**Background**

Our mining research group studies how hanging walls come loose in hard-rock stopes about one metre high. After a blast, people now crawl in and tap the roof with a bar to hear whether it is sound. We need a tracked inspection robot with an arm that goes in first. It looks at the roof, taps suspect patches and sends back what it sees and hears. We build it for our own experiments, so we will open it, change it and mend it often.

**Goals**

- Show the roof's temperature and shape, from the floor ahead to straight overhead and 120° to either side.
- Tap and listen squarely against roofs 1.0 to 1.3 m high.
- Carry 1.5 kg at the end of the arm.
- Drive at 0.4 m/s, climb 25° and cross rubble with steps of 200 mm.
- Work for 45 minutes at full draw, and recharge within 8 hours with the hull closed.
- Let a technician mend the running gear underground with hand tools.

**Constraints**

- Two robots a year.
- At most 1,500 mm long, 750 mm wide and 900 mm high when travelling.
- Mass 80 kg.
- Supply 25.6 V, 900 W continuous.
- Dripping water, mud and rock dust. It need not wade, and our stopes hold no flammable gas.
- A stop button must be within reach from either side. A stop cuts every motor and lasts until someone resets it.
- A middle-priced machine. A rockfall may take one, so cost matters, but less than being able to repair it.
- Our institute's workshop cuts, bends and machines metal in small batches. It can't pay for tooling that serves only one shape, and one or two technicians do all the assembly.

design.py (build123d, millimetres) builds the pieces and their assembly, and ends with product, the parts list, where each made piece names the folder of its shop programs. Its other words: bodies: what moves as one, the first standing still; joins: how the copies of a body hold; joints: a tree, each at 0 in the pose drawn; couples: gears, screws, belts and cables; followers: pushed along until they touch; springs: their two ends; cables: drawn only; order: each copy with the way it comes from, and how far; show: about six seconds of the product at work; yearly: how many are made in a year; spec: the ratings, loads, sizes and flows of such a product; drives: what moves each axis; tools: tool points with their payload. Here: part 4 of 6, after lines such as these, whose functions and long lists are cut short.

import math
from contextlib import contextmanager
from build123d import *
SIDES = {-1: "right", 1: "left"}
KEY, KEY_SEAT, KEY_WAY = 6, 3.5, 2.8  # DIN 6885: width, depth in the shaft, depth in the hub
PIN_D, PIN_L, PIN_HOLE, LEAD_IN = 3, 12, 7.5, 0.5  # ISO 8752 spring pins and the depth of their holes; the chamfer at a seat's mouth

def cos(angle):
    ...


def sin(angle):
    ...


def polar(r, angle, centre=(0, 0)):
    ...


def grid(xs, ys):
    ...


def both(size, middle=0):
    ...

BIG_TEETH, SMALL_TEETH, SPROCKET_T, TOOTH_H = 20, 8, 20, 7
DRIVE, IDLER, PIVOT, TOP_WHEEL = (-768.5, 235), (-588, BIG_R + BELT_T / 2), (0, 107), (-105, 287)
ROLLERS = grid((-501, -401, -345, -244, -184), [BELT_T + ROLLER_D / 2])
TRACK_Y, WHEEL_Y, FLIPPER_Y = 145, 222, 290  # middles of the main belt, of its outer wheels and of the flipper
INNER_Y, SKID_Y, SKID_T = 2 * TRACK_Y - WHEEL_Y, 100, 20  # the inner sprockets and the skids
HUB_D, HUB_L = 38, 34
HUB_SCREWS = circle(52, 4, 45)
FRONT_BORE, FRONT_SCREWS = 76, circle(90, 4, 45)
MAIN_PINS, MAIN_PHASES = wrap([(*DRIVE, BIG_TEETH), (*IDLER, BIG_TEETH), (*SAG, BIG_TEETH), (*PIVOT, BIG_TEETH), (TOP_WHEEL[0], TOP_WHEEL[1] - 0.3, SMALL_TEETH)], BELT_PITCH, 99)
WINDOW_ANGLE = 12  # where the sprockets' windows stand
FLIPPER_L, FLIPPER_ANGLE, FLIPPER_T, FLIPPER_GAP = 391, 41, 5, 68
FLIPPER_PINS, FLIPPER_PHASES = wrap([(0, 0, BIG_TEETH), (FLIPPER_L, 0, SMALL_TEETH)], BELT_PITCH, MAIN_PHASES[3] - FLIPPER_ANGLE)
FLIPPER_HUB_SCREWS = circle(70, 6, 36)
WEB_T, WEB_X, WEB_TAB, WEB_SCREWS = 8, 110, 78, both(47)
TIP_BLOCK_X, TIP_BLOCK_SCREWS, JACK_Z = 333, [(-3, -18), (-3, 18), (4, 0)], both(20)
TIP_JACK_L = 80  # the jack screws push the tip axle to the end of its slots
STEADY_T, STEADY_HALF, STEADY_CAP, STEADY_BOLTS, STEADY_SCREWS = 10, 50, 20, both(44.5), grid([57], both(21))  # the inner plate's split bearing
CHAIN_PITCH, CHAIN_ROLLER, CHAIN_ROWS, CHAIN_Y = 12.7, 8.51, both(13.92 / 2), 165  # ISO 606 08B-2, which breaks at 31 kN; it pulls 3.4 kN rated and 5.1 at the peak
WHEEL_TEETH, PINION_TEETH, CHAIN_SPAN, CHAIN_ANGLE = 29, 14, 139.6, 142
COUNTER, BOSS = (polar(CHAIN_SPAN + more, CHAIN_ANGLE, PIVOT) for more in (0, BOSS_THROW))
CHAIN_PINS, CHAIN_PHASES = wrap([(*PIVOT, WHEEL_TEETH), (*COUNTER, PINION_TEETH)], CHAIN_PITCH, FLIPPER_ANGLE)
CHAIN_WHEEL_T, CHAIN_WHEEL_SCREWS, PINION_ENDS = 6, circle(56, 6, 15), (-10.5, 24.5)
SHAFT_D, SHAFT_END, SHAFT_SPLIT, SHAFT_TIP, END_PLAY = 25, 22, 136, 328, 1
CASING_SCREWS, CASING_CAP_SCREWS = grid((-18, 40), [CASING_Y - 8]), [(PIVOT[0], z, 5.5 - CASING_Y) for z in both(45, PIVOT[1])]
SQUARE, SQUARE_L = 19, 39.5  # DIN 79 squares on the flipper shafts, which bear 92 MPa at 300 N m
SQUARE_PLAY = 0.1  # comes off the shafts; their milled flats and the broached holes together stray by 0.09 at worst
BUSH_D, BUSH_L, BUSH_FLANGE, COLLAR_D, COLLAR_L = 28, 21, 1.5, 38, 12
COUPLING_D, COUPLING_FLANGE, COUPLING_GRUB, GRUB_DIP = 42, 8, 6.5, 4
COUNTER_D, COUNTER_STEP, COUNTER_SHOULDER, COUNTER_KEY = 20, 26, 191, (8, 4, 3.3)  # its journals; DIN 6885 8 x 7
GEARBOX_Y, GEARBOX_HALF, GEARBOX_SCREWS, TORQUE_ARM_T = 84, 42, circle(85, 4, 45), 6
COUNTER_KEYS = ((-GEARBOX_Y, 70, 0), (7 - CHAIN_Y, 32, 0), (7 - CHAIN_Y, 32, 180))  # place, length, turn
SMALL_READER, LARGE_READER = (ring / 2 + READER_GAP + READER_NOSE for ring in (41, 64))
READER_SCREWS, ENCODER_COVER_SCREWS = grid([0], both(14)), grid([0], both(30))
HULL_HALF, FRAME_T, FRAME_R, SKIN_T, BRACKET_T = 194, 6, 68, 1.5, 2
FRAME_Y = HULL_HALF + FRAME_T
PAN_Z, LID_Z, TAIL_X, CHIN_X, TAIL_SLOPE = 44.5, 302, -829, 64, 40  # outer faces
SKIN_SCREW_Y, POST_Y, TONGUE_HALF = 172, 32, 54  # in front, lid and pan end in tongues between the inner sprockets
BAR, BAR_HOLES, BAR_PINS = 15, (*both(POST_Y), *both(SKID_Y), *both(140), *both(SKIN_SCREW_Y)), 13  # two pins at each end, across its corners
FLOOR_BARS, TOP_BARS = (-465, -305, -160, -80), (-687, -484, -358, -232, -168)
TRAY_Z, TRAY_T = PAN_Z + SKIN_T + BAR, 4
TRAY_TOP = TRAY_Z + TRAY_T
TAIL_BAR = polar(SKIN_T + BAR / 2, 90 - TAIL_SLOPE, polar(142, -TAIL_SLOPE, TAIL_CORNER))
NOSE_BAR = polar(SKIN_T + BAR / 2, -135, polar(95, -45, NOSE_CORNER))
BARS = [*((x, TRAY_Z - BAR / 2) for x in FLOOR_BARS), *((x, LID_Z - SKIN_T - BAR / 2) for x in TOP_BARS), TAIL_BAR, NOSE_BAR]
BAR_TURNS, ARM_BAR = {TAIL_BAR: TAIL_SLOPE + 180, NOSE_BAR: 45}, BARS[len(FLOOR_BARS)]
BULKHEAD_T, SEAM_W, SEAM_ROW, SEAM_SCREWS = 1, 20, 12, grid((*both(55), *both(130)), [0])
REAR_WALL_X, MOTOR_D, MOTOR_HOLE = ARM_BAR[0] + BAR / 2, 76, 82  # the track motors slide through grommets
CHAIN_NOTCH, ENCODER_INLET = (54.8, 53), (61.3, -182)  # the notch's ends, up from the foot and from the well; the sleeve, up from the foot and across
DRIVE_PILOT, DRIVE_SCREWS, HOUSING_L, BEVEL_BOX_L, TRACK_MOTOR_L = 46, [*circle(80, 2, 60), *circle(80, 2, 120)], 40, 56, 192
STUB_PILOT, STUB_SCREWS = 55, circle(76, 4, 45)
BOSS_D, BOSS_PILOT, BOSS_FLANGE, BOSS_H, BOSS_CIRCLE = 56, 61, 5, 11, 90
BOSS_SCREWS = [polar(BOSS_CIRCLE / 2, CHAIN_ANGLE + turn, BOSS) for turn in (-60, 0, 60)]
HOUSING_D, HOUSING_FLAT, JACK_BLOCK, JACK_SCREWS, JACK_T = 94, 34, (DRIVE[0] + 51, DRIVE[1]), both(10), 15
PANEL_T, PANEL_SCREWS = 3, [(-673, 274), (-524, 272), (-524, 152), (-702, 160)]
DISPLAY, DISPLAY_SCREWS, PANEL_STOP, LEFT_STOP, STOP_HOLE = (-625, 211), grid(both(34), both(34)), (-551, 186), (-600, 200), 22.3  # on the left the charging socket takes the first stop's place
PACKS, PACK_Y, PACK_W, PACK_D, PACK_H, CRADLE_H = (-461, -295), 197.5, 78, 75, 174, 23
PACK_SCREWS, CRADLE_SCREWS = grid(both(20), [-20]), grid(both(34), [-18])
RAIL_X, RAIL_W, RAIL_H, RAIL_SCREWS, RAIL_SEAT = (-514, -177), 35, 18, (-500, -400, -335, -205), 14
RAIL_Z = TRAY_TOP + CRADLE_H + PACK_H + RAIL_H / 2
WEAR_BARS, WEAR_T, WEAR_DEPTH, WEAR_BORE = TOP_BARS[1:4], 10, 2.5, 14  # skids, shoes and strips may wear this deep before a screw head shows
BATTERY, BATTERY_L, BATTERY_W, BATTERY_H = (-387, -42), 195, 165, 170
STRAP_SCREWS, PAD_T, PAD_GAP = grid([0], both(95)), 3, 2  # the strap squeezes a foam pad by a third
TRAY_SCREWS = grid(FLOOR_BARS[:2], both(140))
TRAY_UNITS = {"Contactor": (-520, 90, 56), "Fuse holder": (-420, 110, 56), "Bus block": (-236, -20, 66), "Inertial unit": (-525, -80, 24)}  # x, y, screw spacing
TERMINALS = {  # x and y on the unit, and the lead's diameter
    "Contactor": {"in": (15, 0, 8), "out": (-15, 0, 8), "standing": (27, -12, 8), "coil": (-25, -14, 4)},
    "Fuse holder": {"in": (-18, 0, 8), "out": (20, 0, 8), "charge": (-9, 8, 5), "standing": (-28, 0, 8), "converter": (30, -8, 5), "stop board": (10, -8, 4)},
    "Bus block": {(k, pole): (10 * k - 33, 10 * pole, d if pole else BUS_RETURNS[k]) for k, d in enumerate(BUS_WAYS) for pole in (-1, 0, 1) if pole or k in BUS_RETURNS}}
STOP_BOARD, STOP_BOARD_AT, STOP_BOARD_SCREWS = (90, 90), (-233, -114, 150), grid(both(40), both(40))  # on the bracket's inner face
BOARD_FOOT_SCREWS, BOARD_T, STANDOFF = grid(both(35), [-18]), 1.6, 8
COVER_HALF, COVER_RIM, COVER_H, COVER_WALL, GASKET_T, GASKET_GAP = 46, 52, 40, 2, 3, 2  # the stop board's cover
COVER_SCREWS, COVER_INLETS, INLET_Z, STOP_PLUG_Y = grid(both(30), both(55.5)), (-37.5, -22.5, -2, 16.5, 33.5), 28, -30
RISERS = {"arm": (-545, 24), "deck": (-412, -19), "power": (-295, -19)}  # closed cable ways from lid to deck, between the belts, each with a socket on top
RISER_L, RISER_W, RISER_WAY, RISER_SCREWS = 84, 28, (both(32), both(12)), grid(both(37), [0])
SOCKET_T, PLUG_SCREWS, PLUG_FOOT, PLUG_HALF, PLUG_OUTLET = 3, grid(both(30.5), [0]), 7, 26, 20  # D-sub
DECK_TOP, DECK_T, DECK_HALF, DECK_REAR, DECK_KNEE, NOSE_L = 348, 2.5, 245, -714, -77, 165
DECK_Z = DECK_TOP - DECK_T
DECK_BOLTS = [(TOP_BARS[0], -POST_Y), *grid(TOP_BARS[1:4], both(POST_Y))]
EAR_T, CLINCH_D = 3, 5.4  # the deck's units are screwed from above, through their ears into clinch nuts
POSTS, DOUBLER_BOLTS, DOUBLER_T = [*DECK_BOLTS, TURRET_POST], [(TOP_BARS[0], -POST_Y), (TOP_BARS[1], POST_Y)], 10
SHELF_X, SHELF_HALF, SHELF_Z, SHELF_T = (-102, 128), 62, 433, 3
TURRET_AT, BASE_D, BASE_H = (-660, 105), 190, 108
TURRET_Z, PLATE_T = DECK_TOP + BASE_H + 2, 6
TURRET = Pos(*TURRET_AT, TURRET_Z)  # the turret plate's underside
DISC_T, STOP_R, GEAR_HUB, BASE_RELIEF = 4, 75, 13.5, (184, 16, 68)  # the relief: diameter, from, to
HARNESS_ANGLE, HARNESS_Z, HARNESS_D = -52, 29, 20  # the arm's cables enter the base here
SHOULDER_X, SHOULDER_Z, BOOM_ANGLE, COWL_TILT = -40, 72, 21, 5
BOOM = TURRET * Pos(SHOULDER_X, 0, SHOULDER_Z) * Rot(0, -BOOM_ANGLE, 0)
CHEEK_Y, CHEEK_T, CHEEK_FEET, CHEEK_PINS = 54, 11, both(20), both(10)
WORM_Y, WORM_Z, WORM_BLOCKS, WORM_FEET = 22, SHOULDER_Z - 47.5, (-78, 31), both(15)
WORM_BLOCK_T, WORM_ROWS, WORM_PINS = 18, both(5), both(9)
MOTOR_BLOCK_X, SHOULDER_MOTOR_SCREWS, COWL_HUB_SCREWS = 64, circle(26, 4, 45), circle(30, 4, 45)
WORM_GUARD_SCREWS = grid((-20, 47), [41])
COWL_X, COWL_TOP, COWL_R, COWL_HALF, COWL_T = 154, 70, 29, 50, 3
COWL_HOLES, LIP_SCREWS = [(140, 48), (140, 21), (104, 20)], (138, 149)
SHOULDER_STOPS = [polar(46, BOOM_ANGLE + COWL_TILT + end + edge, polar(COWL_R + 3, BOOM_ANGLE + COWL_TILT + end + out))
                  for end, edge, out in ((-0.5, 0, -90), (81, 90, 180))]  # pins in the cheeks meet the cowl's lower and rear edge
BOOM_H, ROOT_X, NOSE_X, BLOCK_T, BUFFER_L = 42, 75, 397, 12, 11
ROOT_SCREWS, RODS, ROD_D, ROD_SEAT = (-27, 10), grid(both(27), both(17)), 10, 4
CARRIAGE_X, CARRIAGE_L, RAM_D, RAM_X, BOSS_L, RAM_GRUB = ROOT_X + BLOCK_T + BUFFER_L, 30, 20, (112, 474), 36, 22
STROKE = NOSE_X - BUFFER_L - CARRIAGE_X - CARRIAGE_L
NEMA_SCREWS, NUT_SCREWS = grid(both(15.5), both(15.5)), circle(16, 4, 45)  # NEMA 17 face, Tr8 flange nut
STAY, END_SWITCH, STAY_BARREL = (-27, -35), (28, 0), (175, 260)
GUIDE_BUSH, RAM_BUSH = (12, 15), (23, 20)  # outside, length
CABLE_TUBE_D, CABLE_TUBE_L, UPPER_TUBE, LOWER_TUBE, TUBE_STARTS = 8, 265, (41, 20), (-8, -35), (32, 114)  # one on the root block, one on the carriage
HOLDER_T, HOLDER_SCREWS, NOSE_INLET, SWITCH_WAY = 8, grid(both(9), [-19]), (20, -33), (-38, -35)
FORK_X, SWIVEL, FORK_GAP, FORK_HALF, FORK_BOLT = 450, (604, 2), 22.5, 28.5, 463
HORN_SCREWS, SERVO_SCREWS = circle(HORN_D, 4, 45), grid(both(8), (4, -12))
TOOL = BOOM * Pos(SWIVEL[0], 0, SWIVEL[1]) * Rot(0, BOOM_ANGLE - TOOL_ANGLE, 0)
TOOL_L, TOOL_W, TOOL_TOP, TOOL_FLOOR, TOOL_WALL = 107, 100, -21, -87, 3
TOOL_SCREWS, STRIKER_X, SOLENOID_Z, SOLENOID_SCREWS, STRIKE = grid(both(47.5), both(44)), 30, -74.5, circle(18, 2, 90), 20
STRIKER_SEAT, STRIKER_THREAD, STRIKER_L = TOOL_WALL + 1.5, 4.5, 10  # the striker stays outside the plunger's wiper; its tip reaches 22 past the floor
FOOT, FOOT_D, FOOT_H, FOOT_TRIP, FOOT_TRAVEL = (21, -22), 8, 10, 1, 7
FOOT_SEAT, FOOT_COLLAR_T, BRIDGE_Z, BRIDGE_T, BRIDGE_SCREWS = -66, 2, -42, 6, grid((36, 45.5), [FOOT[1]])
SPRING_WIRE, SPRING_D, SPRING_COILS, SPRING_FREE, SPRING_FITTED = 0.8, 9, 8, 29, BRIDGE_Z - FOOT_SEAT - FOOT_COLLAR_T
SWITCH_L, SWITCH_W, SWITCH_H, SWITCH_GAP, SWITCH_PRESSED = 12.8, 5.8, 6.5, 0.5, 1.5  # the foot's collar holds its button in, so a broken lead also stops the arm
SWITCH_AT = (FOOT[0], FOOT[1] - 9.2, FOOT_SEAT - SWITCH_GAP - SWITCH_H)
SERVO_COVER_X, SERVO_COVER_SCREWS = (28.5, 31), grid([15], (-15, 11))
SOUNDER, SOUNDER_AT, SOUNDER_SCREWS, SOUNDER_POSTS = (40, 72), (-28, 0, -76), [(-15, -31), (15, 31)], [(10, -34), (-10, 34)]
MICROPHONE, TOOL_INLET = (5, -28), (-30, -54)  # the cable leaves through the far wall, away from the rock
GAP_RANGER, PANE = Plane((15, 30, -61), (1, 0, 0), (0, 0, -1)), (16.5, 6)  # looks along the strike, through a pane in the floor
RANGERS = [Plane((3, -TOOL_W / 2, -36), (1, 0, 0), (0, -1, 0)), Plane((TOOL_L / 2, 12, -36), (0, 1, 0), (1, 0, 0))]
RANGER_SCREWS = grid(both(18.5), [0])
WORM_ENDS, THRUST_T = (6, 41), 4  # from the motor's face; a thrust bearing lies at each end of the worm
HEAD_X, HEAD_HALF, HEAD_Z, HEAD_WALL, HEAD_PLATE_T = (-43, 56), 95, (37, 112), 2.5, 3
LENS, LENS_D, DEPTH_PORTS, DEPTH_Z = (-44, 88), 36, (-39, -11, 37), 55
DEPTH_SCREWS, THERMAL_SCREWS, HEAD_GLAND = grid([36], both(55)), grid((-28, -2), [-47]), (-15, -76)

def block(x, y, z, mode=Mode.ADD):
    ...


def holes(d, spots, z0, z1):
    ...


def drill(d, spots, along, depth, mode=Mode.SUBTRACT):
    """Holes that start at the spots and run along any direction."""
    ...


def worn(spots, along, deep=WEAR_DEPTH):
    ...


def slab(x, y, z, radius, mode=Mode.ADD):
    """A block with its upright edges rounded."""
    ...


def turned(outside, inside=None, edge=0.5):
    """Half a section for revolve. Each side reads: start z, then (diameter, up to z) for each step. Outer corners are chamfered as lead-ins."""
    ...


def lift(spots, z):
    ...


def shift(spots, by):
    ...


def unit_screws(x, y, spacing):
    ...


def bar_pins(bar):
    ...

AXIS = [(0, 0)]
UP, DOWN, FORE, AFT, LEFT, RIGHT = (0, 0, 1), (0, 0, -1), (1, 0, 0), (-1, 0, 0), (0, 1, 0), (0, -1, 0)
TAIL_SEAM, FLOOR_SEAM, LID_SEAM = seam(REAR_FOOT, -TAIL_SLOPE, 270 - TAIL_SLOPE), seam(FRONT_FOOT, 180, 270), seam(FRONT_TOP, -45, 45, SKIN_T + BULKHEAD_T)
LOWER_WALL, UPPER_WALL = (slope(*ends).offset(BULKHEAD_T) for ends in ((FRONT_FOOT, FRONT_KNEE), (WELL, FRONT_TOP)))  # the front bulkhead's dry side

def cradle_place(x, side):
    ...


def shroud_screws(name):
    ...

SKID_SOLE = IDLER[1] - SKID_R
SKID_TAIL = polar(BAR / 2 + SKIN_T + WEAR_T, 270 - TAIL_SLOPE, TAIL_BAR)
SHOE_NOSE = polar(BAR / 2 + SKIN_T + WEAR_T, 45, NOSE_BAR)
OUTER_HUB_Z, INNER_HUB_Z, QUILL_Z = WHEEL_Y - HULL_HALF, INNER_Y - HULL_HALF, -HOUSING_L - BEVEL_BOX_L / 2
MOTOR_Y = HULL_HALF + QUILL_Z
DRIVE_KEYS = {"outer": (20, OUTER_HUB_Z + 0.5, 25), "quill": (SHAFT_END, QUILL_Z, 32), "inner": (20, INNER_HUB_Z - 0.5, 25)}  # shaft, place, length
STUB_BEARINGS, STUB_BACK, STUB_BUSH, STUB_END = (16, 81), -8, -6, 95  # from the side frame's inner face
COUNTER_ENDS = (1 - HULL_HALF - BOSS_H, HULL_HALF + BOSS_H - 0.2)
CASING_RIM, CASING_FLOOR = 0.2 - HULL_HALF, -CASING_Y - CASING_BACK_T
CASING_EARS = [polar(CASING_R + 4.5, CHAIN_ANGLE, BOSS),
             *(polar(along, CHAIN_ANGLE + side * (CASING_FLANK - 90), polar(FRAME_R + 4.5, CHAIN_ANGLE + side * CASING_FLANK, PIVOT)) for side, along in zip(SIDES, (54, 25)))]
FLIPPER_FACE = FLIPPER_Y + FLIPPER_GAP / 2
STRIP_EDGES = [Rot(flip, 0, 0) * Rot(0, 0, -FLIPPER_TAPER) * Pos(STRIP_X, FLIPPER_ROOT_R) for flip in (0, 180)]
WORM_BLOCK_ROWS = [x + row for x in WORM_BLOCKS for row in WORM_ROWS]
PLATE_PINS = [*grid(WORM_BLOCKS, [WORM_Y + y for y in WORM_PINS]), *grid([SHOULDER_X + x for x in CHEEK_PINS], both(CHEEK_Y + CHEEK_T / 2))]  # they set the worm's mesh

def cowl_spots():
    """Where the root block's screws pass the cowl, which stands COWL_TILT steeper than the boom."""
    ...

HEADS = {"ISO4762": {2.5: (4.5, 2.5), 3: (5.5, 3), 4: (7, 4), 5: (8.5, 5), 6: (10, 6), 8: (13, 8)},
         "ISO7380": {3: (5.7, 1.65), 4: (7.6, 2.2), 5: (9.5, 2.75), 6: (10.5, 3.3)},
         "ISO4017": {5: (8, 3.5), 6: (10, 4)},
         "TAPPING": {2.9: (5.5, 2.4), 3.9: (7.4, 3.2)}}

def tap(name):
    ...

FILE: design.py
def make_solenoid():  # z = 0 on its face; the plunger pushes toward -z
    with BuildPart() as solenoid:
        revolve(turned((0, (25, 50)), (0, (4.1, 6), (12, 26 + STRIKE), (4.1, 50)), 0.3), Axis.Z)
        tap("Solenoid")
    return solenoid.part


def make_solenoid_plunger():
    with BuildPart() as plunger:
        revolve(turned((-STRIKER_SEAT - STRIKER_THREAD, (4, 6 + STRIKE), (11.8, 26 + STRIKE)), edge=0.3), Axis.Z)
    return plunger.part


def make_foot_switch():
    with BuildPart() as switch:
        block(both(SWITCH_L / 2), both(SWITCH_W / 2), (0, SWITCH_H))
        holes(2.1, AXIS, SWITCH_H - 4, SWITCH_H)
    return switch.part


def make_foot_switch_button():
    with BuildPart() as button:
        revolve(turned((SWITCH_H - 3.5, (2, SWITCH_H + SWITCH_GAP)), edge=0.2), Axis.Z)
    return button.part


def make_ranger():  # z = 0 on the wall
    with BuildPart() as ranger:
        slab(both(22.2), both(4), (0, 1.5), 3.5)
        block(both(14.7), both(6.5), (0, 7))
        block(both(14.7), both(4), (7, 13))
        holes(7, grid(both(10), [0]), 12, 13)
        holes(3.2, RANGER_SCREWS, 0, 1.5)
    return ranger.part


def make_head_worm_wheel():  # drawn at its pitch circle
    with BuildPart() as wheel:
        revolve(turned((-13, (14.5, -5), (39.8, 5), (22, 12), (14.5, 13)), (-13, (12, 13)), 0.3), Axis.Z)
        tap("Head worm wheel")
    return wheel.part


def make_head_worm():  # z = 0 on the motor's face; drawn at its pitch circle
    with BuildPart() as worm:
        revolve(turned((WORM_ENDS[0], (12, 19), (14, WORM_ENDS[1])), (WORM_ENDS[0], (5, WORM_ENDS[1])), 0.3), Axis.Z)
        tap("Head worm")
    return worm.part


def make_thermal_camera():  # z = 0 on the head plate
    high = LENS[1] - HEAD_Z[0] - HEAD_PLATE_T
    with BuildPart() as camera:
        block((-34, 4), both(9, THERMAL_SCREWS[0][1]), (0, high))
        block((-36, 30), both(20, LENS[0]), (high - 17, high + 17))
        drill(25, [(30, LENS[0], high)], FORE, 22, Mode.ADD)
        tap("Thermal camera")
    return camera.part


def make_depth_camera():  # z = 0 on the head plate
    with BuildPart() as camera:
        slab((22, 50), both(65), (0, 29), 4)
        drill(16, [(50, y, DEPTH_Z - HEAD_Z[0] - HEAD_PLATE_T) for y in DEPTH_PORTS], FORE, 3, Mode.ADD)
        tap("Depth camera")
    return camera.part


# ---- Assembly. Each call places copies and is one step of the order in which the robot goes together.
# Screws in tapped metal, set screws, studs and the striker go in with medium thread-locker, which is not drawn
# Bushes, spring pins and the shaft seals are sold oversize for their press fit, and are drawn as they sit
PLACES, BODIES, JOINS, ORDER, FASTENERS = {}, {"hull": []}, [], [], {}
BENCHES, LINKS = [ORDER], ["hull"]
SCREW_NAMES = {"ISO4762": "Cap screw M", "ISO7380": "Button screw M", "ISO4017": "Hex screw M", "ISO10642": "Countersunk screw M", "ISO4026": "Set screw M", "ROD": "Stud M", "TAPPING": "Tapping screw "}
CAP, BUTTON, HEX, SUNK, GRUB, STUD, TAPPING = SCREW_NAMES
HERE = Location()


def at(point, z, x=None):
    return Plane(point, x_dir=x, z_dir=z).location


def upright(point, z):
    """A place whose z is level and whose y points up."""
    return at(point, z, Vector(UP).cross(Vector(z)))


def across(centre, side, y, turn=0):
    """A place on an axis across the robot, y from its middle; z points outward and x is turned up by turn."""
    return Pos(centre[0], side * y, centre[1]) * Rot(-90 * side, 0, 0) * Rot(0, 0, -side * turn)


def up(z):
    return Pos(0, 0, z)


def down(z):
    return Pos(0, 0, z) * Rot(180, 0, 0)


def toward(place, way=UP):
    return [round(c, 5) for c in (place * Pos(way)).position - place.position]


def spot(place, *point):
    return [round(c, 3) for c in (place * Pos(*point or (0, 0, 0))).position]


def copy(name, place, on=None):
    PLACES.setdefault(name, []).append(place)
    label = f"{name}-{len(PLACES[name])}"
    BODIES.setdefault(on or LINKS[-1], []).append(label)
    return label


def step(labels, way, travel, aside=None):
    """aside is a second straight move, further out."""
    BENCHES[-1].append({"put": list(labels), **({"path": [[c * travel for c in way], list(aside)]} if aside else {"from": list(way), "travel": travel})})
    return labels


def put(name, place, way=UP, travel=40, on=None, **joins):
    """way is where the piece comes from, in its own coordinates. press=, glue= and the like name what it is joined to."""
    label = copy(name, place, on)
    step([label], toward(place, way), travel)
    for how, others in joins.items():
        for other in [others] if isinstance(others, str) else others:
            JOINS.append([label, other, how])
    return label


def put_unit(parts, place, way=UP, travel=40):
    """The parts of one bought unit, each with its body."""
    return step([copy(name, place, on) for name, on in parts.items()], toward(place, way), travel)


def wind(names, place):
    """A belt or chain is laid round its wheels and closed by one rod or link; it is drawn as one closed band"""
    labels = [copy(name, place) for name in names]
    BENCHES[-1].append({"put": labels, "in_place": "wound"})
    return labels[0]


def screws(standard, m, length, place, spots, out=UP, on=None, room=1, aside=None):
    """spots are where the heads bear, and out the way that they look."""
    name = f"{SCREW_NAMES[standard]}{m}x{length}"
    FASTENERS[name] = standard, m, length
    step([copy(name, place * at(point, out), on) for point in spots], toward(place, out), length + room, aside)


def bearing(number, place, inner, outer, way=UP, travel=25):
    return put_unit({f"Bearing {number} inner ring": inner, f"Bearing {number} outer ring": outer}, place, way, travel)


def press(*pairs):
    JOINS.extend([a, b, "press"] for a, b in pairs)


@contextmanager
def bench(name, way, travel, aside=None):
    """What is put inside is built aside first, and then comes in as one."""
    BENCHES.append([])
    yield
    ORDER.append({"group": name, "steps": BENCHES.pop()})
    step([f"@{name}"], way, travel, aside)


@contextmanager
def link(name):
    LINKS.append(name)
    yield
    LINKS.pop()


JOINTS, COUPLES, DRIVES, SPRINGS, FOLLOWERS = [], [], [], [], []


def joint(name, on, place, axis=UP, limits=None, kind="hinge", moves=None):
    JOINTS.append({"name": name, "type": kind, "on": on, "moves": moves or name, "at": spot(place), "axis": toward(place, axis), **({"range": limits} if limits else {})})


def drive(name, by, rated, peak, speed, brake=False):
    DRIVES.append({"joint": name, "by": list(by), "rated": rated, "peak": peak, "speed": speed, "brake": brake})


def put_boxed(name, place, spacing, sheet=DECK_T):
    put_unit({name: None, **({"Radio plug": None} if name == "Radio" else {})}, place)
    screws(BUTTON, 4, 8 if sheet < 3 else 10, place, lift(unit_screws(0, 0, spacing), -sheet), DOWN)


def nuts(m, place, spots, out=UP):
    step([copy(f"Lock nut M{m}", place * at(point, out)) for point in spots], toward(place, out), 10)


def put_markers(place, spots, sheet):
    step([copy("Marker ball", place * Pos(point)) for point in spots], UP, 10)
    nuts(4, place, lift(spots, -sheet), DOWN)


def put_pins(place, spots, out, host):
    """Spring pins, from the spots outward."""
    labels = step([copy("Spring pin 3x12", place * at(point, out)) for point in spots], toward(place, out), PIN_L + 2)
    press(*((label, host) for label in labels))


def put_collar(place, way, travel):
    put("Shaft collar", place, way, travel)
    screws(GRUB, 5, 6, place, [(0, SHAFT_D / 2 + 6, COLLAR_L / 2)], LEFT)


def tooth_turn(pin, teeth, near=0):
    """How a sprocket is turned so that its teeth stand between the belt's rods."""
    pitch = 360 / teeth
    return pin + pitch / 2 + pitch * round((near - pin - pitch / 2) / pitch)


DRIVE_TURN, IDLER_TURN = (tooth_turn(pin, BIG_TEETH, WINDOW_ANGLE) for pin in MAIN_PHASES[:2])
FRONT_TURN, TOP_TURN = tooth_turn(MAIN_PHASES[3], BIG_TEETH), tooth_turn(MAIN_PHASES[4], SMALL_TEETH)
WHEELS = {"idler": IDLER, "top wheel": TOP_WHEEL, **{f"roller {k}": centre for k, centre in enumerate(ROLLERS, 1)}}
FRAME = {-1: across((0, 0), -1, HULL_HALF), 1: across((0, 0), -1, -FRAME_Y)}
SKID_PLANES, CHAIN_CASE = [across((0, 0), -1, y) for y in both(SKID_Y)], across((0, 0), -1, 0)
SEATS = {}  # copies that later steps are joined to


def put_key(place, d, z, length):
    return put(f"Key 6x6x{length}", place * at((d / 2 - KEY_SEAT, 0, z), FORE, UP), travel=10)


def put_cap(place):
    put("Axle cap", place, travel=10)
    screws(BUTTON, 6, 16, place, lift(AXIS, 3))


def put_drive_wheel(name, place):
    with bench(name, toward(place), 40):
        put("Drive hub", place)
        sprocket = put("Windowed sprocket", place)
        screws(BUTTON, 5, 16, place, lift(HUB_SCREWS, -SPROCKET_T / 2 - 4), DOWN)
    put_cap(place * up(HUB_L / 2 - 0.5))
    return sprocket


def side_plate(side):
    """A side frame with its track drive, stub, countershaft bearing and axles."""
    hand, track = SIDES[side], f"{SIDES[side]} track"
    fixed, turning = across(DRIVE, side, HULL_HALF), across(DRIVE, side, HULL_HALF, DRIVE_TURN)
    with link(track):
        shaft = put("Drive shaft", turning)
    rings = [bearing("6205", fixed * up(z), track, "hull", travel=80) for z in (-33, -18)]
    housing = put("Drive housing", fixed, travel=95)
    press(*[pair for inner, outer in rings for pair in ((inner, shaft), (outer, housing))])
    put("Shaft seal", fixed * down(FRAME_T), DOWN, 50, press=housing)
    with link(track):
        put_key(turning, *DRIVE_KEYS["quill"])
    put("Side frame", FRAME[side], (0, 0, -side), 50)
    place = across(JACK_BLOCK, side, HULL_HALF) * down(0)
    with bench(f"{hand} jack", toward(place), 40):
        put("Jack block", place)
        put("Thin nut M6", place * at((-JACK_T / 2, 0, JACK_T / 2), AFT), travel=10)
        screws(HEX, 6, 40, place, [(DRIVE[0] + HOUSING_FLAT + HEADS[HEX][6][1] - JACK_BLOCK[0], 0, JACK_T / 2)], AFT)
    screws(CAP, 5, 20, place, lift(grid([0], JACK_SCREWS), JACK_T))
    motor = step([copy("Track gearmotor", fixed), copy("Track gearmotor quill", turning, track)], toward(fixed, DOWN), 105)
    step([copy("Washer M6", fixed * Pos(point)) for point in lift(DRIVE_SCREWS, FRAME_T)], toward(fixed), 10)
    screws(CAP, 6, 60, fixed, lift(DRIVE_SCREWS, FRAME_T + 1.6))
    with link(track):
        put_key(turning, *DRIVE_KEYS["inner"])
        SEATS[side, "inner driver"] = put_drive_wheel(f"{hand} inner drive wheel", turning * down(INNER_HUB_Z))
    joint(track, "hull", fixed, (0, 0, side))
    drive(track, motor, 25, 60, 354, True)

    place = across(PIVOT, side, HULL_HALF)
    stub = put("Front stub", place, DOWN, 100)
    screws(BUTTON, 6, 12, place, lift(STUB_SCREWS, FRAME_T))
    for end in (down(STUB_BUSH), up(STUB_END)):
        put("Flanged bush", place * end, press=stub)
    SEATS[side, "boss"] = put("Bearing boss", across(BOSS, side, HULL_HALF, CHAIN_ANGLE + 180), DOWN)
    screws(CAP, 5, 10, HERE, [(x, side * (HULL_HALF - BOSS_FLANGE), z) for x, z in BOSS_SCREWS], (0, -side, 0))

    for centre in (TOP_WHEEL, *ROLLERS):
        put_axle(centre, side)


def put_axle(centre, side, reach=40, aside=None):
    place = across(centre, side, FRAME_Y)
    put("Wheel axle", place)
    for name, z in (("Washer M10", -FRAME_T), ("Lock nut M10", -FRAME_T - 2)):
        step([copy(name, place * down(z))], toward(place, DOWN), reach, aside)


def put_bars(centres):
    for x, z in centres:
        SEATS[x, z] = put("Arm bar" if (x, z) == ARM_BAR else "Cross bar", Pos(x, 0, z) * Rot(0, BAR_TURNS.get((x, z), 0), 0), (0, 0, 1), 30)


def bar_screws(side, centres):
    for bar in centres:
        put_pins(HERE, [(x, side * (FRAME_Y - PIN_L), z) for x, z in bar_pins(bar)], (0, side, 0), SEATS[bar])
    screws(BUTTON, 6, 16, HERE, [(x, side * FRAME_Y, z) for x, z in centres], (0, side, 0))


def skin_screws(bar, turn):
    screws(BUTTON, 6, 12, Pos(bar[0], 0, bar[1]) * Rot(0, turn, 0), lift(grid([0], both(SKIN_SCREW_Y)), BAR / 2 + SKIN_T))


def put_inner_wheel(side):
    """A main belt's inner front sprocket between two collars; all slide on from the shaft's left end."""
    name, place = f"{SIDES[side]} inner wheel", across(PIVOT, -1, -side * INNER_Y, FRONT_TURN)
    put_collar(place * up(SPROCKET_T / 2 + BUSH_FLANGE + 0.2), DOWN, 240)
    with bench(name, LEFT, 230), link(name):
        SEATS[side, "inner wheel"] = put("Inner sprocket", place)
        put("Flanged bush", place * up(SPROCKET_T / 2), press=SEATS[side, "inner wheel"])
    put_collar(place * up(-SPROCKET_T / 2 - COLLAR_L - 0.2), DOWN, 240)
    joint(name, "flippers", place, (0, 0, -1))


def put_pan():
    put("Belly pan", HERE, LEFT, 400)
    screws(BUTTON, 6, 12, HERE, lift(grid(FLOOR_BARS, both(SKIN_SCREW_Y)), PAN_Z), DOWN)
    skin_screws(TAIL_BAR, TAIL_SLOPE + 180)


def put_clinch_nuts(place, spots, sheet):
    labels = step([copy("Clinch nut M4", place * Pos(point)) for point in spots], toward(place), 10)
    press(*((label, sheet) for label in labels))


def seam_screws(face):
    screws(BUTTON, 4, 6, face.location, lift(SEAM_SCREWS, 0))


def front_bulkhead():  # a bead of sealant closes the edges of both bulkheads and the spouts of the covers; it is not drawn
    with bench("front bulkhead", LEFT, 400):
        wall = put("Front bulkhead", HERE)
        for face in (FLOOR_SEAM, LID_SEAM):
            put_clinch_nuts(face.location * down(-SKIN_T - BULKHEAD_T), SEAM_SCREWS, wall)
        put_clinch_nuts(UPPER_WALL.location, CASING_SCREWS, wall)
        put("Cable sleeve", LOWER_WALL.location * Pos(ENCODER_INLET), travel=15, press=wall)
    seam_screws(FLOOR_SEAM)


def rear_bulkhead():
    """It is lowered ahead of the track motors, and pushed aft over them."""
    with bench("rear bulkhead", FORE, 106, (0, 0, 260)):
        wall = put("Rear bulkhead", HERE)
        put_clinch_nuts(TAIL_SEAM.location * down(-SKIN_T - BULKHEAD_T), SEAM_SCREWS, wall)
        for y in both(MOTOR_Y):
            put("Motor grommet", upright((REAR_WALL_X, y, DRIVE[1]), FORE), travel=15, press=wall)
    seam_screws(TAIL_SEAM)
    screws(BUTTON, 4, 8, HERE, [(REAR_WALL_X + BULKHEAD_T, y, ARM_BAR[1]) for y, _ in SEAM_SCREWS], FORE)


def wear_screws(length, place, spots, out=UP):
    screws(SUNK, 6, length, place, worn(spots, out, -WEAR_DEPTH), out, room=WEAR_DEPTH + 1)


def flipper_encoder(shaft):
    back = across(PIVOT, -1, HULL_HALF) * down(STUB_BACK)
    put("Flipper encoder ring", back * up(END_PLAY), travel=330, on="flippers", glue=shaft)
    reader = back * Pos(-SMALL_READER, 0) * Rot(0, 0, 180)
    put("Encoder reader", reader)
    screws(BUTTON, 3, 12, reader, lift(READER_SCREWS, 8))
    put("Encoder cover", back, travel=330)
    screws(BUTTON, 3, 8, back, lift(ENCODER_COVER_SCREWS, 3))


def flipper_drive():
    """The shaft of both flippers, and the gearmotor and chain that turn it."""
    right, left = (across(PIVOT, side, 0, FLIPPER_ANGLE) for side in SIDES)
    flipper_encoder(put("Long flipper shaft", right, travel=340, on="flippers"))
    with link("flippers"):
        put_inner_wheel(-1)
        with link("hull"):
            put_pan()
        put_inner_wheel(1)
    front_bulkhead()

    turning, fixed = across(COUNTER, -1, 0, CHAIN_PHASES[1]), across(COUNTER, -1, -GEARBOX_Y)
    with bench("flipper gearmotor", LEFT, 36, (0, 0, 320)):
        with link("countershaft"):
            put("Countershaft", turning)
            put_collar(turning * up(PINION_ENDS[1] - CHAIN_Y), DOWN, 80)
            for z, length, turn in COUNTER_KEYS:
                put(f"Key 8x7x{length}", turning * Rot(0, 0, turn) * at((SHAFT_D / 2 - COUNTER_KEY[1], 0, z), FORE, UP), travel=10)
            motor = step([copy("Flipper gearmotor", fixed, "hull"), copy("Flipper gearmotor quill", turning * up(-GEARBOX_Y))], RIGHT, 340)
            put_collar(turning * up(GEARBOX_HALF + 2.1 - GEARBOX_Y), UP, 260)
        put("Torque arm", across((0, 0), -1, GEARBOX_HALF - GEARBOX_Y), travel=260)
        screws(CAP, 8, 16, fixed, lift(GEARBOX_SCREWS, GEARBOX_HALF + TORQUE_ARM_T))
    put("Chain guard back", CHAIN_CASE, DOWN, 90)
    screws(BUTTON, 4, 8, UPPER_WALL.location, lift(CASING_SCREWS, -BULKHEAD_T - 4), DOWN)
    with link("countershaft"):
        pinion = put("Chain pinion", turning * up(-CHAIN_Y), DOWN, 80)
        put("Pinion spacer", turning * down(PINION_ENDS[0] - CHAIN_Y))
    with link("flippers"):
        with bench("coupling", LEFT, 120):
            put("Shaft coupling", left)
            wheels = []
            for face in (left * down(CHAIN_Y - COUPLING_FLANGE / 2), left * up(CHAIN_Y + COUPLING_FLANGE / 2)):
                wheels.append(put("Chain wheel", face, travel=80))
                screws(BUTTON, 6, 12, face, lift(CHAIN_WHEEL_SCREWS, CHAIN_WHEEL_T))
        put("Short flipper shaft", left, travel=70)
        screws(GRUB, 5, 16, left, [((SQUARE - SQUARE_PLAY) / 2 - GRUB_DIP + 16, 0, z) for z in both(COUPLING_GRUB, SHAFT_SPLIT)], FORE)
    chain = wind(["Roller chain"], across((0, 0), -1, -CHAIN_Y))
    put("Chain guard", CHAIN_CASE, DOWN, 190)
    screws(TAPPING, 2.9, 9.5, CHAIN_CASE, lift(CASING_EARS, CASING_FLOOR - EAR_T), DOWN)
    joint("flippers", "hull", right, UP, [-45 - FLIPPER_ANGLE, 120 - FLIPPER_ANGLE])
    joint("countershaft", "hull", fixed)
    COUPLES.extend({"follows": "countershaft", "drive": "flippers", "between": [pinion, wheel], "belt": chain} for wheel in wheels)
    drive("flippers", motor, 200, 300, 20)

def hull_tray():
    with bench("tray", LEFT, 440):
        put("Tray", up(TRAY_Z))
        for name, (x, y, spacing) in TRAY_UNITS.items():
            put_boxed(name, Pos(x, y, TRAY_TOP), spacing, TRAY_T)
        with bench("stop board", UP, 30):
            foot, face = Pos(*STOP_BOARD_AT[:2], TRAY_TOP), upright(STOP_BOARD_AT, LEFT)
            bracket = put("Board bracket", foot)
            step([copy("Standoff", face * Pos(point)) for point in STOP_BOARD_SCREWS], LEFT, 10)
            nuts(3, face, lift(STOP_BOARD_SCREWS, -BRACKET_T), DOWN)
            put("Stop board", face * up(STANDOFF))
            screws(BUTTON, 3, 6, face, lift(STOP_BOARD_SCREWS, STANDOFF + BOARD_T))
            put("Board gasket", face, glue=bracket)
            with bench("board cover", LEFT, 50):
                cover = put("Board cover", face)
                for x in COVER_INLETS:
                    put("Cable sleeve", face * at((x, -COVER_HALF, INLET_Z), LEFT), travel=15, press=cover)
            screws(TAPPING, 2.9, 9.5, face, lift(COVER_SCREWS, -BRACKET_T), DOWN)
        screws(BUTTON, 4, 6, foot, lift(BOARD_FOOT_SCREWS, BRACKET_T))
    screws(BUTTON, 6, 12, HERE, lift(TRAY_SCREWS, TRAY_TOP))


def side_bay(side):
    """The drive packs and the blue panel."""
    for place in (cradle_place(x, side) for x in PACKS):
        step([copy("Pack cradle", place)], *((FORE, 68, (0, 110, 0)) if side > 0 else (RIGHT, 110)))  # on the left its lug goes in behind the frame
        screws(SUNK, 4, 25, place, lift(CRADLE_SCREWS, CRADLE_H - 2))
        screws(TAPPING, 2.9, 9.5, place, [(0, -PACK_D / 2 - 2, CRADLE_H / 2)], RIGHT)
    with bench(f"{SIDES[side]} packs", (0, side, 0), 100):
        for x, parts in zip(PACKS, (("Red drive pack", "Red pack window"), ("Green drive pack", "Green pack window", "Pack plug"))):
            put_unit(dict.fromkeys(parts), cradle_place(x, side) * up(CRADLE_H))
        put("Pack rail", across((0, RAIL_Z), side, FRAME_Y))
        screws(CAP, 5, 25, HERE, [(x + u, side * (PACK_Y - v), RAIL_Z + RAIL_H / 2) for x in PACKS for u, v in PACK_SCREWS])
    screws(CAP, 5, 20, HERE, [(x, side * (FRAME_Y + RAIL_SEAT), RAIL_Z) for x in RAIL_SCREWS], (0, side, 0))
    if side < 0:
        place = across((0, 0), -1, FRAME_Y)
        with bench("control panel", RIGHT, 50):
            put("Control panel", place)
            put("Display", place * Pos(DISPLAY), DOWN)
            screws(BUTTON, 3, 8, place * Pos(DISPLAY), lift(DISPLAY_SCREWS, PANEL_T))
            put_stop(place * Pos(*PANEL_STOP, PANEL_T))
    else:
        with bench("blue panel", LEFT, 50):
            put("Blue panel", across((0, 0), -1, -FRAME_Y - PANEL_T), DOWN)
            place = across(PANEL_STOP, 1, FRAME_Y)
            put("Charging socket", place, DOWN)
            put("Socket nut", place * up(PANEL_T), travel=15)
            put_stop(across(LEFT_STOP, 1, FRAME_Y + PANEL_T))
    screws(BUTTON, 4, 10, HERE, [(x, side * (FRAME_Y + PANEL_T), z) for x, z in PANEL_SCREWS], (0, side, 0))


def put_stop(place):
    put_unit({"Stop button": None, "Stop mushroom": None}, place)
    put("Stop button nut", place * down(-3))


def build_hull():
    first, top = [*BARS[:len(FLOOR_BARS)], TAIL_BAR, ARM_BAR], BARS[len(FLOOR_BARS) + 1:-2]
    with bench("right side", RIGHT, 10):
        side_plate(-1)
    put_bars(first)
    bar_screws(-1, first)
    hull_tray()
    flipper_drive()
    with bench("left side", LEFT, 200):
        side_plate(1)
    bar_screws(1, first)
    rear_bulkhead()
    for side in SIDES:
        put_axle(IDLER, side, 150, (0, 0, 260))
    for cover, name in zip(("Contactor cover", "Fuse cover", "Bus cover"), TERMINALS):
        place = Pos(*TRAY_UNITS[name][:2], TRAY_TOP)
        put(cover, place, travel=70)
        screws(BUTTON, 4, 8, place, lift(shroud_screws(name), EAR_T))
    for place in SKID_PLANES:
        put("Skid", place, RIGHT, 130)
        wear_screws(45, place, [(x, SKID_SOLE, 0) for x in FLOOR_BARS[:3]], RIGHT)
        wear_screws(20, place, lift([SKID_TAIL], 0), (-sin(TAIL_SLOPE), -cos(TAIL_SLOPE), 0))
    for side in SIDES:
        place = across(COUNTER, side, HULL_HALF)
        press((bearing("6204", place * up(COUNTER_SHOULDER - HULL_HALF), "countershaft", "hull")[1], SEATS[side, "boss"]))
        with link("countershaft"):
            put_cap(place * up(BOSS_H - 0.5 if side > 0 else COUNTER_ENDS[1] - HULL_HALF))
    put("Battery", Pos(*BATTERY, TRAY_Z), travel=260)  # it is charged in place, and comes out through the right bay once its strap and that side's packs and cradles are off
    with bench("battery strap", UP, 260):
        strap = put("Battery strap", Pos(*BATTERY, TRAY_TOP))
        put("Battery pad", Pos(*BATTERY, TRAY_Z + BATTERY_H + PAD_GAP), DOWN, 10, glue=strap)
    screws(BUTTON, 4, 6, Pos(*BATTERY, TRAY_TOP), lift(STRAP_SCREWS, BRACKET_T))
    for side in SIDES:
        side_bay(side)
    put_bars([*top, NOSE_BAR])
    for side in SIDES:
        bar_screws(side, [*top, NOSE_BAR])
    with bench("lid", UP, 170):
        put("Hull lid", HERE)
        for name, centre in RISERS.items():
            place = Pos(centre)
            put("Cable riser", place * up(LID_Z))
            screws(TAPPING, 2.9, 9.5, place, lift(RISER_SCREWS, LID_Z - SKIN_T), DOWN)
            put("Power socket" if name == "power" else "Riser socket", PLUGS[name] * up(-SOCKET_T))
            screws(TAPPING, 2.9, 9.5, place, lift(RISER_SCREWS, DECK_Z + SOCKET_T))
    for bar, turn in ((NOSE_BAR, 45), (ARM_BAR, 0), (top[-1], 0)):
        skin_screws(bar, turn)
    seam_screws(LID_SEAM)
    for place in SKID_PLANES:
        put("Nose shoe", place, LEFT, 100)
        wear_screws(20, place, [(TOP_BARS[-1], LID_Z + WEAR_T, 0)], LEFT)
        wear_screws(20, place, lift([SHOE_NOSE], 0), (1, 1, 0))
    for side, y in grid(SIDES, (SKID_Y, SKIN_SCREW_Y)):
        place = Pos(WEAR_BARS[1], side * y, LID_Z)
        put("Wear strip", place)
        wear_screws(20, place, [(x - WEAR_BARS[1], 0, WEAR_T) for x in WEAR_BARS])
    screws(STUD, 6, 25, HERE, lift(DECK_BOLTS, LID_Z + 12))
    step([copy("Short post" if post in DOUBLER_BOLTS else "Deck post", Pos(*post, LID_Z)) for post in DECK_BOLTS], UP, 20)
    put("Chain guard cap", CHAIN_CASE, FORE, 90)
    screws(TAPPING, 2.9, 9.5, CHAIN_CASE * Pos(EAR_T, 0), CASING_CAP_SCREWS, FORE)


def put_wheel(name, place, fixed):
    """A wheel on two 6001 bearings; returns the copy that meets the belt."""
    kind = name.split()[1]
    with link(name):
        hub = rim = put({"idler": "Idler hub", "roller": "Road roller"}.get(kind, "Small hub"), place)
        if kind == "idler":
            rim = put("Windowed sprocket", place)
            screws(BUTTON, 5, 16, place, lift(HUB_SCREWS, -SPROCKET_T / 2 - 4), DOWN)
        elif kind != "roller":
            rim = put("Small sprocket", place, press=hub)
            put("Circlip 38", place * up(SPROCKET_T / 2))
    put("Bearing spacer", place, on=fixed)
    for end in (up(0), down(0)):
        press((bearing("6001", place * end * up(HUB_L / 2 - 8), fixed, name)[1], hub))
    return rim


def build_track(side):
    hand, outward = SIDES[side], (0, side, 0)
    track, front, rims = f"{hand} track", f"{hand} front wheel", {}
    place = across(DRIVE, side, WHEEL_Y, DRIVE_TURN)
    with link(track):
        put_key(across(DRIVE, side, HULL_HALF, DRIVE_TURN), *DRIVE_KEYS["outer"])
        driver = put_drive_wheel(f"{hand} drive wheel", place)
    for name, centre in WHEELS.items():
        place = across(centre, side, WHEEL_Y, {"idler": IDLER_TURN, "top wheel": TOP_TURN}.get(name, 0))
        with bench(f"{hand} {name}", outward, 45):
            rims[f"{hand} {name}"] = put_wheel(f"{hand} {name}", place, "hull")
        put_cap(place * up(HUB_L / 2))
        joint(f"{hand} {name}", "hull", place, (0, 0, side))

    place, sprockets = across(PIVOT, side, HULL_HALF, FRONT_TURN), []
    with bench(front, outward, 100), link(front):
        hub = put("Double hub", place)
        for y, out in ((WHEEL_Y, -1), (FLIPPER_Y, 1)):
            sprockets.append(put("Front sprocket", place * up(y - HULL_HALF), (0, 0, out)))
            face = y - HULL_HALF + out * SPROCKET_T / 2
            step([copy("Washer M6", place * at(point, (0, 0, out))) for point in lift(FRONT_SCREWS, face)], toward(place, (0, 0, out)), 10)
            screws(BUTTON, 6, 30, place, lift(FRONT_SCREWS, face + out * 1.6), (0, 0, out))
        put("Stub spacer", place, travel=90, on="hull")
        for z, way in zip(STUB_BEARINGS, (DOWN, UP)):
            press((bearing("61810", place * up(z), "hull", front, way)[1], hub))
    put("Circlip 50", across(PIVOT, side, HULL_HALF + STUB_BEARINGS[1] + 7))
    joint(front, "hull", place, (0, 0, side))
    rims[front] = sprockets[0]
    belt = wind(("Main belt", "Main belt rods"), across((0, 0), -1, -side * TRACK_Y))
    COUPLES.extend({"follows": name, "drive": track, "between": [rim, driver], "belt": belt} for name, rim in rims.items())
    COUPLES.append({"follows": f"{hand} inner wheel", "drive": track, "between": [SEATS[side, "inner wheel"], SEATS[side, "inner driver"]], "belt": belt})
    return sprockets[1]


def build_flipper(side, driver):
    hand, outward = SIDES[side], (0, side, 0)
    root, half = across(PIVOT, side, 0, FLIPPER_ANGLE), FLIPPER_GAP / 2
    middle, outer = root * up(FLIPPER_Y), root * up(FLIPPER_FACE)
    faces = (outer, middle * down(-half))
    tip = middle * Pos(FLIPPER_L, 0)
    with link("flippers"):
        put("Flipper hub", outer, travel=45)
        with bench(f"{hand} flipper", outward, 5.5, [200 * c for c in toward(root, FORE)]):
            plates = [put("Inner flipper plate", faces[1])]
            put("Flipper bearing", middle * up(-half))
            screws(BUTTON, 5, 16, middle, lift(STEADY_SCREWS, STEADY_T - half))
            put("Tip axle", tip)
            put("Tip spacer", tip * up(-half), travel=70)
            with bench(f"{hand} tip wheel", outward, 60):
                rim = put_wheel(f"{hand} tip wheel", across(polar(FLIPPER_L, FLIPPER_ANGLE, PIVOT), side, FLIPPER_Y, FLIPPER_ANGLE + tooth_turn(FLIPPER_PHASES[1], SMALL_TEETH)), "flippers")
            put("Tip spacer", tip * up(HUB_L / 2))
            put("Tip block", middle * Pos(TIP_BLOCK_X, 0))
            screws(HEX, 5, TIP_JACK_L, middle, [(FLIPPER_L - 8.5 - TIP_JACK_L, 0, z) for z in JACK_Z], AFT)
            put("Flipper web", middle * Pos(WEB_X, 0) * Rot(0, 90, 0), AFT)
            plates.insert(0, put("Outer flipper plate", outer))
            for face, plate in zip(faces, plates):
                screws(SUNK, 4, 12, face, lift(grid([WEB_X], WEB_SCREWS), FLIPPER_T))
                screws(BUTTON, 5, 10, face, lift(shift(TIP_BLOCK_SCREWS, (TIP_BLOCK_X, 0)), FLIPPER_T))
                put("Tip washer", face * Pos(FLIPPER_L, 0, FLIPPER_T))
                screws(BUTTON, 6, 16, face, [(FLIPPER_L, 0, FLIPPER_T + 1.5)])
                for edge in STRIP_EDGES:
                    put("Edge strip", face * up(FLIPPER_T / 2) * edge, LEFT, 10, clamp=plate)
        put("Flipper bearing cap", middle * up(-half), AFT, 80)
        screws(CAP, 4, 35, middle, [(-STEADY_CAP, y, STEADY_T / 2 - half) for y in STEADY_BOLTS], AFT)
        screws(BUTTON, 6, 14, outer, lift(FLIPPER_HUB_SCREWS, FLIPPER_T))
        put("Flipper cap", outer * up(FLIPPER_T))
        screws(SUNK, 8, 25, outer, lift(AXIS, FLIPPER_T + 6))
        belt = wind(("Flipper belt", "Flipper belt rods"), across(PIVOT, -1, -side * FLIPPER_Y, FLIPPER_ANGLE))
    joint(f"{hand} tip wheel", "flippers", tip, (0, 0, side))
    COUPLES.append({"follows": f"{hand} tip wheel", "drive": f"{hand} front wheel", "between": [rim, driver], "belt": belt})


def tool_foot(box):
    place, switch = TOOL * Pos(FOOT), TOOL * Pos(SWITCH_AT)
    case, button = put_unit({"Foot switch": "tool", "Foot switch button": "foot switch"}, switch, travel=60)
    JOINS.append([case, box, "glue"])
    foot = put("Tool foot", place, travel=80, on="foot")
    put("Foot wiper", place * up(TOOL_FLOOR), DOWN, 20, press=box)
    spring = put("Foot spring", place * up(BRIDGE_Z - SPRING_FITTED), travel=45)
    put("Foot bridge", TOOL * up(BRIDGE_Z))
    screws(TAPPING, 2.9, 13, TOOL, lift(BRIDGE_SCREWS, BRIDGE_Z + BRIDGE_T))
    joint("foot", "tool", place * up(FOOT_SEAT), UP, [0, FOOT_TRAVEL], "slide")
    joint("foot switch", "tool", switch, UP, [0, SWITCH_PRESSED], "slide")
    SPRINGS.append({"copy": spring, "from": ["foot", spot(place, 0, 0, BRIDGE_Z - SPRING_FITTED)], "to": ["tool", spot(place, 0, 0, BRIDGE_Z)]})
    FOLLOWERS.append({"joint": "foot switch", "between": [button, foot], "toward": 1})


def build_tool():
    with link("tool"):
        put("Tool lid", TOOL)
        servo = put_unit({"Swivel servo": "tool", "Swivel servo horn": "slide"}, TOOL, DOWN, 50)
        screws(CAP, 2.5, 6, TOOL, [(-17, y, z) for y, z in SERVO_SCREWS], AFT)
        put("Servo cover", TOOL, FORE)
        screws(TAPPING, 2.9, 9.5, TOOL, [(SERVO_COVER_X[1], y, z) for y, z in SERVO_COVER_SCREWS], FORE)
        with bench("tool box", toward(TOOL, DOWN), 50):
            box = put("Tool box", TOOL)
            place = TOOL * Pos(STRIKER_X, 0, SOLENOID_Z)
            solenoid = put_unit({"Solenoid": "tool", "Solenoid plunger": "striker"}, place, travel=60)
            screws(CAP, 3, 6, place, lift(SOLENOID_SCREWS, -TOOL_WALL), DOWN)
            put("Plunger wiper", place * up(-TOOL_WALL), DOWN, 25, press=box)
            put("Striker", place * up(-STRIKER_SEAT), DOWN, 25, on="striker")
            put("Sounder board", TOOL * Pos(SOUNDER_AT), travel=60)
            screws(TAPPING, 2.9, 9.5, TOOL * Pos(SOUNDER_AT), lift(SOUNDER_SCREWS, BOARD_T))
            put("Cable sleeve", TOOL * at((TOOL_INLET[0], TOOL_W / 2 - TOOL_WALL, TOOL_INLET[1]), RIGHT), travel=15, press=box)
            put("Range sensor", TOOL * GAP_RANGER.location, DOWN, 60)
            screws(TAPPING, 2.9, 9.5, TOOL * GAP_RANGER.location, lift(RANGER_SCREWS, 0), DOWN)
            put("Microphone", TOOL * Pos(*MICROPHONE, TOOL_FLOOR), travel=70, press=box)
            put("Ranger pane", TOOL * Pos(GAP_RANGER.origin.X, GAP_RANGER.origin.Y, TOOL_FLOOR), DOWN, 10, glue=box)
            tool_foot(box)
            for face in RANGERS:
                put("Range sensor", TOOL * face.location)
                screws(TAPPING, 2.9, 9.5, TOOL * face.location, lift(RANGER_SCREWS, 1.5))
        put("Load bracket", TOOL, RIGHT)
        screws(TAPPING, 2.9, 13, TOOL, lift(TOOL_SCREWS[::2], TOOL_TOP + SHELF_T))
        screws(TAPPING, 2.9, 9.5, TOOL, lift(TOOL_SCREWS[1::2], TOOL_TOP))
    for side in SIDES:
        put("Swivel boss", TOOL * upright((0, side * 19.5, 0), (0, side, 0)), on="slide", travel=10)
    joint("tool swivel", "slide", TOOL, RIGHT, [-20, 160], moves="tool")
    drive("tool swivel", servo, 2, 4, 60)
    joint("striker", "tool", place, DOWN, [0, STRIKE], "slide")
    drive("striker", solenoid, 8, 25, 500)


def along_boom(x):
    return BOOM * upright((x, 0, BOOM_H), FORE)


def build_boom():
    root, carriage, nose = (along_boom(x) for x in (ROOT_X, CARRIAGE_X, NOSE_X))
    cowl = BOOM * Rot(0, -COWL_TILT, 0)
    block_ = put("Root block", root)
    put("Cable tube", along_boom(TUBE_STARTS[0]) * Pos(UPPER_TUBE), travel=60, glue=block_)
    motor = step([copy("Boom motor", root), copy("Boom screw", root, "boom screw")], toward(root, DOWN), 310)
    screws(CAP, 3, 16, root, lift(NEMA_SCREWS, BLOCK_T))
    rods = step([copy("Boom rod", root * Pos(*rod, BLOCK_T - ROD_SEAT)) for rod in RODS], toward(root), 10)
    screws(CAP, 5, 16, root, lift(RODS, 0), DOWN)
    put("Buffer", root * Pos(*RODS[2], BLOCK_T), travel=320, press=rods[2])
    with bench("carriage", toward(root), 310), link("slide"):
        block_ = put("Carriage", carriage)
        for k, rod in enumerate(RODS):
            put("Guide bush", carriage * Pos(*rod, 0) * (up(CARRIAGE_L - GUIDE_BUSH[1]) if k in (0, 3) else down(GUIDE_BUSH[1])), press=block_)
        nut = put("Lead nut", carriage, DOWN)
        screws(BUTTON, 3, 10, carriage, lift(NUT_SCREWS, -3.5), DOWN)
        put("Ram", along_boom(RAM_X[0]))
        for side in SIDES:
            screws(GRUB, 5, 16, carriage, [(0, side * (15 + RAM_D / 2) - 1, RAM_GRUB)], (0, side, 0))
        holder = put("Tube holder", carriage * up(CARRIAGE_L))
        screws(BUTTON, 3, 12, carriage, lift(HOLDER_SCREWS, CARRIAGE_L + HOLDER_T))
        put("Cable tube", along_boom(TUBE_STARTS[1]) * Pos(LOWER_TUBE), glue=holder)
    put("Buffer", nose * Pos(*RODS[2], -BUFFER_L), press=rods[2])
    screws(STUD, 6, 115, root, [(*STAY, 117)])
    put("Thin nut M6", along_boom(STAY_BARREL[0]) * Pos(STAY) * down(0), DOWN, 25)
    put("Stay barrel", along_boom(STAY_BARREL[0]) * Pos(STAY))
    screws(STUD, 6, 172, nose, [(*STAY, BLOCK_T + 6)])
    with bench("nose block", toward(root), 90):
        block_ = put("Nose block", nose)
        for deep in (2, 1):
            put("Ram bush", nose * up(BLOCK_T + BOSS_L - deep * RAM_BUSH[1]), travel=45, press=block_)
        for face in (up(BLOCK_T), down(0)):
            put("Cable sleeve", nose * Pos(NOSE_INLET) * face, travel=15, press=block_)
    screws(BUTTON, 5, 16, nose, lift(RODS, BLOCK_T))
    put("Dome nut M6", nose * Pos(*STAY, BLOCK_T))
    for place in (root * Pos(*END_SWITCH, 0) * down(BLOCK_T + BUFFER_L - 1), nose * Pos(*END_SWITCH, 1 - BUFFER_L)):
        put("End switch", place)
        put("Thin nut M6", place * up(BLOCK_T + BUFFER_L - 1), travel=20)
    with bench("cowl", toward(cowl, AFT), 140):
        put("Cowl", cowl)
        lip = cowl * Pos(sum(LIP_SCREWS) / 2, 0, 4 - COWL_R)
        wheel = put("Shoulder worm wheel", cowl * upright((0, 0, 0), LEFT), DOWN, 10)
        put("Cowl hub", cowl * upright((0, 0, 0), RIGHT) * Rot(0, 0, 180), DOWN, 10)
        for side in SIDES:
            screws(BUTTON, 5, 12, cowl, [(x, side * COWL_HALF, z) for x, z in COWL_HUB_SCREWS], (0, side, 0))
    put("Cowl lip", lip, DOWN)
    for side in SIDES:
        screws(BUTTON, 5, 12, cowl, [(x, side * COWL_HALF, z) for x, z in cowl_spots()], (0, side, 0))
        screws(BUTTON, 3, 8, cowl, [(x, side * COWL_HALF, 4 - COWL_R) for x in LIP_SCREWS], (0, side, 0))
    with link("slide"):
        put("Fork", BOOM, FORE)
        screws(CAP, 4, 35, BOOM, [(FORK_BOLT, -13, BOOM_H)], RIGHT)
        put("Lock nut M4", BOOM * at((FORK_BOLT, 13, BOOM_H), LEFT))
        with bench("tool", toward(TOOL, DOWN), 60):
            build_tool()
        for side in SIDES:
            screws(BUTTON, 3, 12, TOOL, [(x, side * FORK_HALF, z) for x, z in HORN_SCREWS], (0, side, 0))
    joint("boom slide", "boom", carriage, UP, [0, STROKE], "slide", "slide")
    joint("boom screw", "boom", root)
    COUPLES.append({"follows": "boom screw", "drive": "boom slide", "ratio": -180, "between": [motor[1], nut], "unit": True})
    drive("boom slide", motor, 100, 200, 25)
    return wheel


def build_turret():
    """The turret plate with the shoulder and the boom."""
    axis = {side: TURRET * upright((SHOULDER_X, 0, SHOULDER_Z), (0, side, 0)) for side in SIDES}
    worm_at = lambda x, way=FORE: TURRET * upright((x, WORM_Y, WORM_Z), way)
    feet = lambda x: screws(SUNK, 4, 12, TURRET, lift(grid([x], [WORM_Y + y for y in WORM_FEET]), 0), DOWN)
    plate = put("Turret plate", TURRET)
    put("Stop pin 6x16", TURRET * Pos(STOP_R, 0, PLATE_T - 16), press=plate)
    put_pins(TURRET, lift(PLATE_PINS, 0), UP, plate)
    rear, front = worm_at(WORM_BLOCKS[0]), worm_at(WORM_BLOCKS[1], AFT)
    with bench("shoulder worm", UP, 40):
        worm = put("Shoulder worm", worm_at(0), on="shoulder worm")
        for place in (rear, front):
            rings = bearing("7000", place * up(WORM_BLOCK_T / 2 - 8), "shoulder worm", "turret", DOWN)  # face to face; shims that set their play are not drawn
            press(*zip(rings, (worm, put("Worm bearing block", place, DOWN))))
        coupling = worm_at(MOTOR_BLOCK_X - 17)
        put("Worm coupling", coupling, on="shoulder worm")
    for x in WORM_BLOCK_ROWS:
        feet(x)
    with bench("shoulder motor", FORE, 20):
        place = worm_at(MOTOR_BLOCK_X + 4, AFT)
        put("Shoulder motor block", place * up(4))
        motor = step([copy("Shoulder gearmotor", place), copy("Shoulder gearmotor shaft", place * Rot(0, 0, 180), "shoulder worm")], FORE, 30)
        screws(CAP, 3, 12, place, lift(SHOULDER_MOTOR_SCREWS, 8))
    feet(MOTOR_BLOCK_X)
    screws(GRUB, 4, 5, coupling, [(8.5, 0, z) for z in both(5)], FORE, "shoulder worm")
    put("Worm guard", TURRET)
    screws(BUTTON, 3, 8, TURRET, lift(WORM_GUARD_SCREWS, PLATE_T + 3))
    for side in SIDES:
        with bench(f"{SIDES[side]} cheek", UP, 20):
            cheek = put("Shoulder cheek" if side < 0 else "Left shoulder cheek", axis[side] * up(CHEEK_Y))
            for x, z in SHOULDER_STOPS:
                put("Stop pin 6x22", axis[side] * Pos(-side * x, z, CHEEK_Y + CHEEK_T - 22), DOWN, press=cheek)
            press((bearing("6002", axis[side] * up(CHEEK_Y), "boom", "turret", DOWN)[1], cheek))
        screws(SUNK, 5, 16, TURRET, lift(grid([SHOULDER_X + x for x in CHEEK_FEET], [side * (CHEEK_Y + CHEEK_T / 2)]), 0), DOWN)
    with link("boom"):
        with bench("boom", UP, 120):
            wheel = build_boom()
        place = BOOM * Rot(0, -COWL_TILT, 0) * upright((0, 0, 0), RIGHT) * Rot(0, 0, 180)
        shaft = put("Shoulder shaft", place, travel=140)
        screws(GRUB, 5, 12, place, [(19, 0, 40)], FORE)
        put("Encoder ring 41", place * up(CHEEK_Y + CHEEK_T + 1), glue=shaft)
    place = axis[-1] * Pos(0, -SMALL_READER, CHEEK_Y + CHEEK_T) * Rot(0, 0, -90)
    put("Encoder reader", place)
    screws(CAP, 3, 16, place, lift(READER_SCREWS, 8))
    joint("shoulder", "turret", axis[-1], UP, [0, 80], moves="boom")
    joint("shoulder worm", "turret", rear)
    COUPLES.append({"follows": "shoulder worm", "drive": "shoulder", "ratio": 50, "between": [worm, wheel], "unit": True})
    drive("shoulder", motor, 35, 60, 15)


HARNESS = upright((*polar(BASE_D / 2, HARNESS_ANGLE, TURRET_AT), DECK_TOP + HARNESS_Z), polar(1, HARNESS_ANGLE))
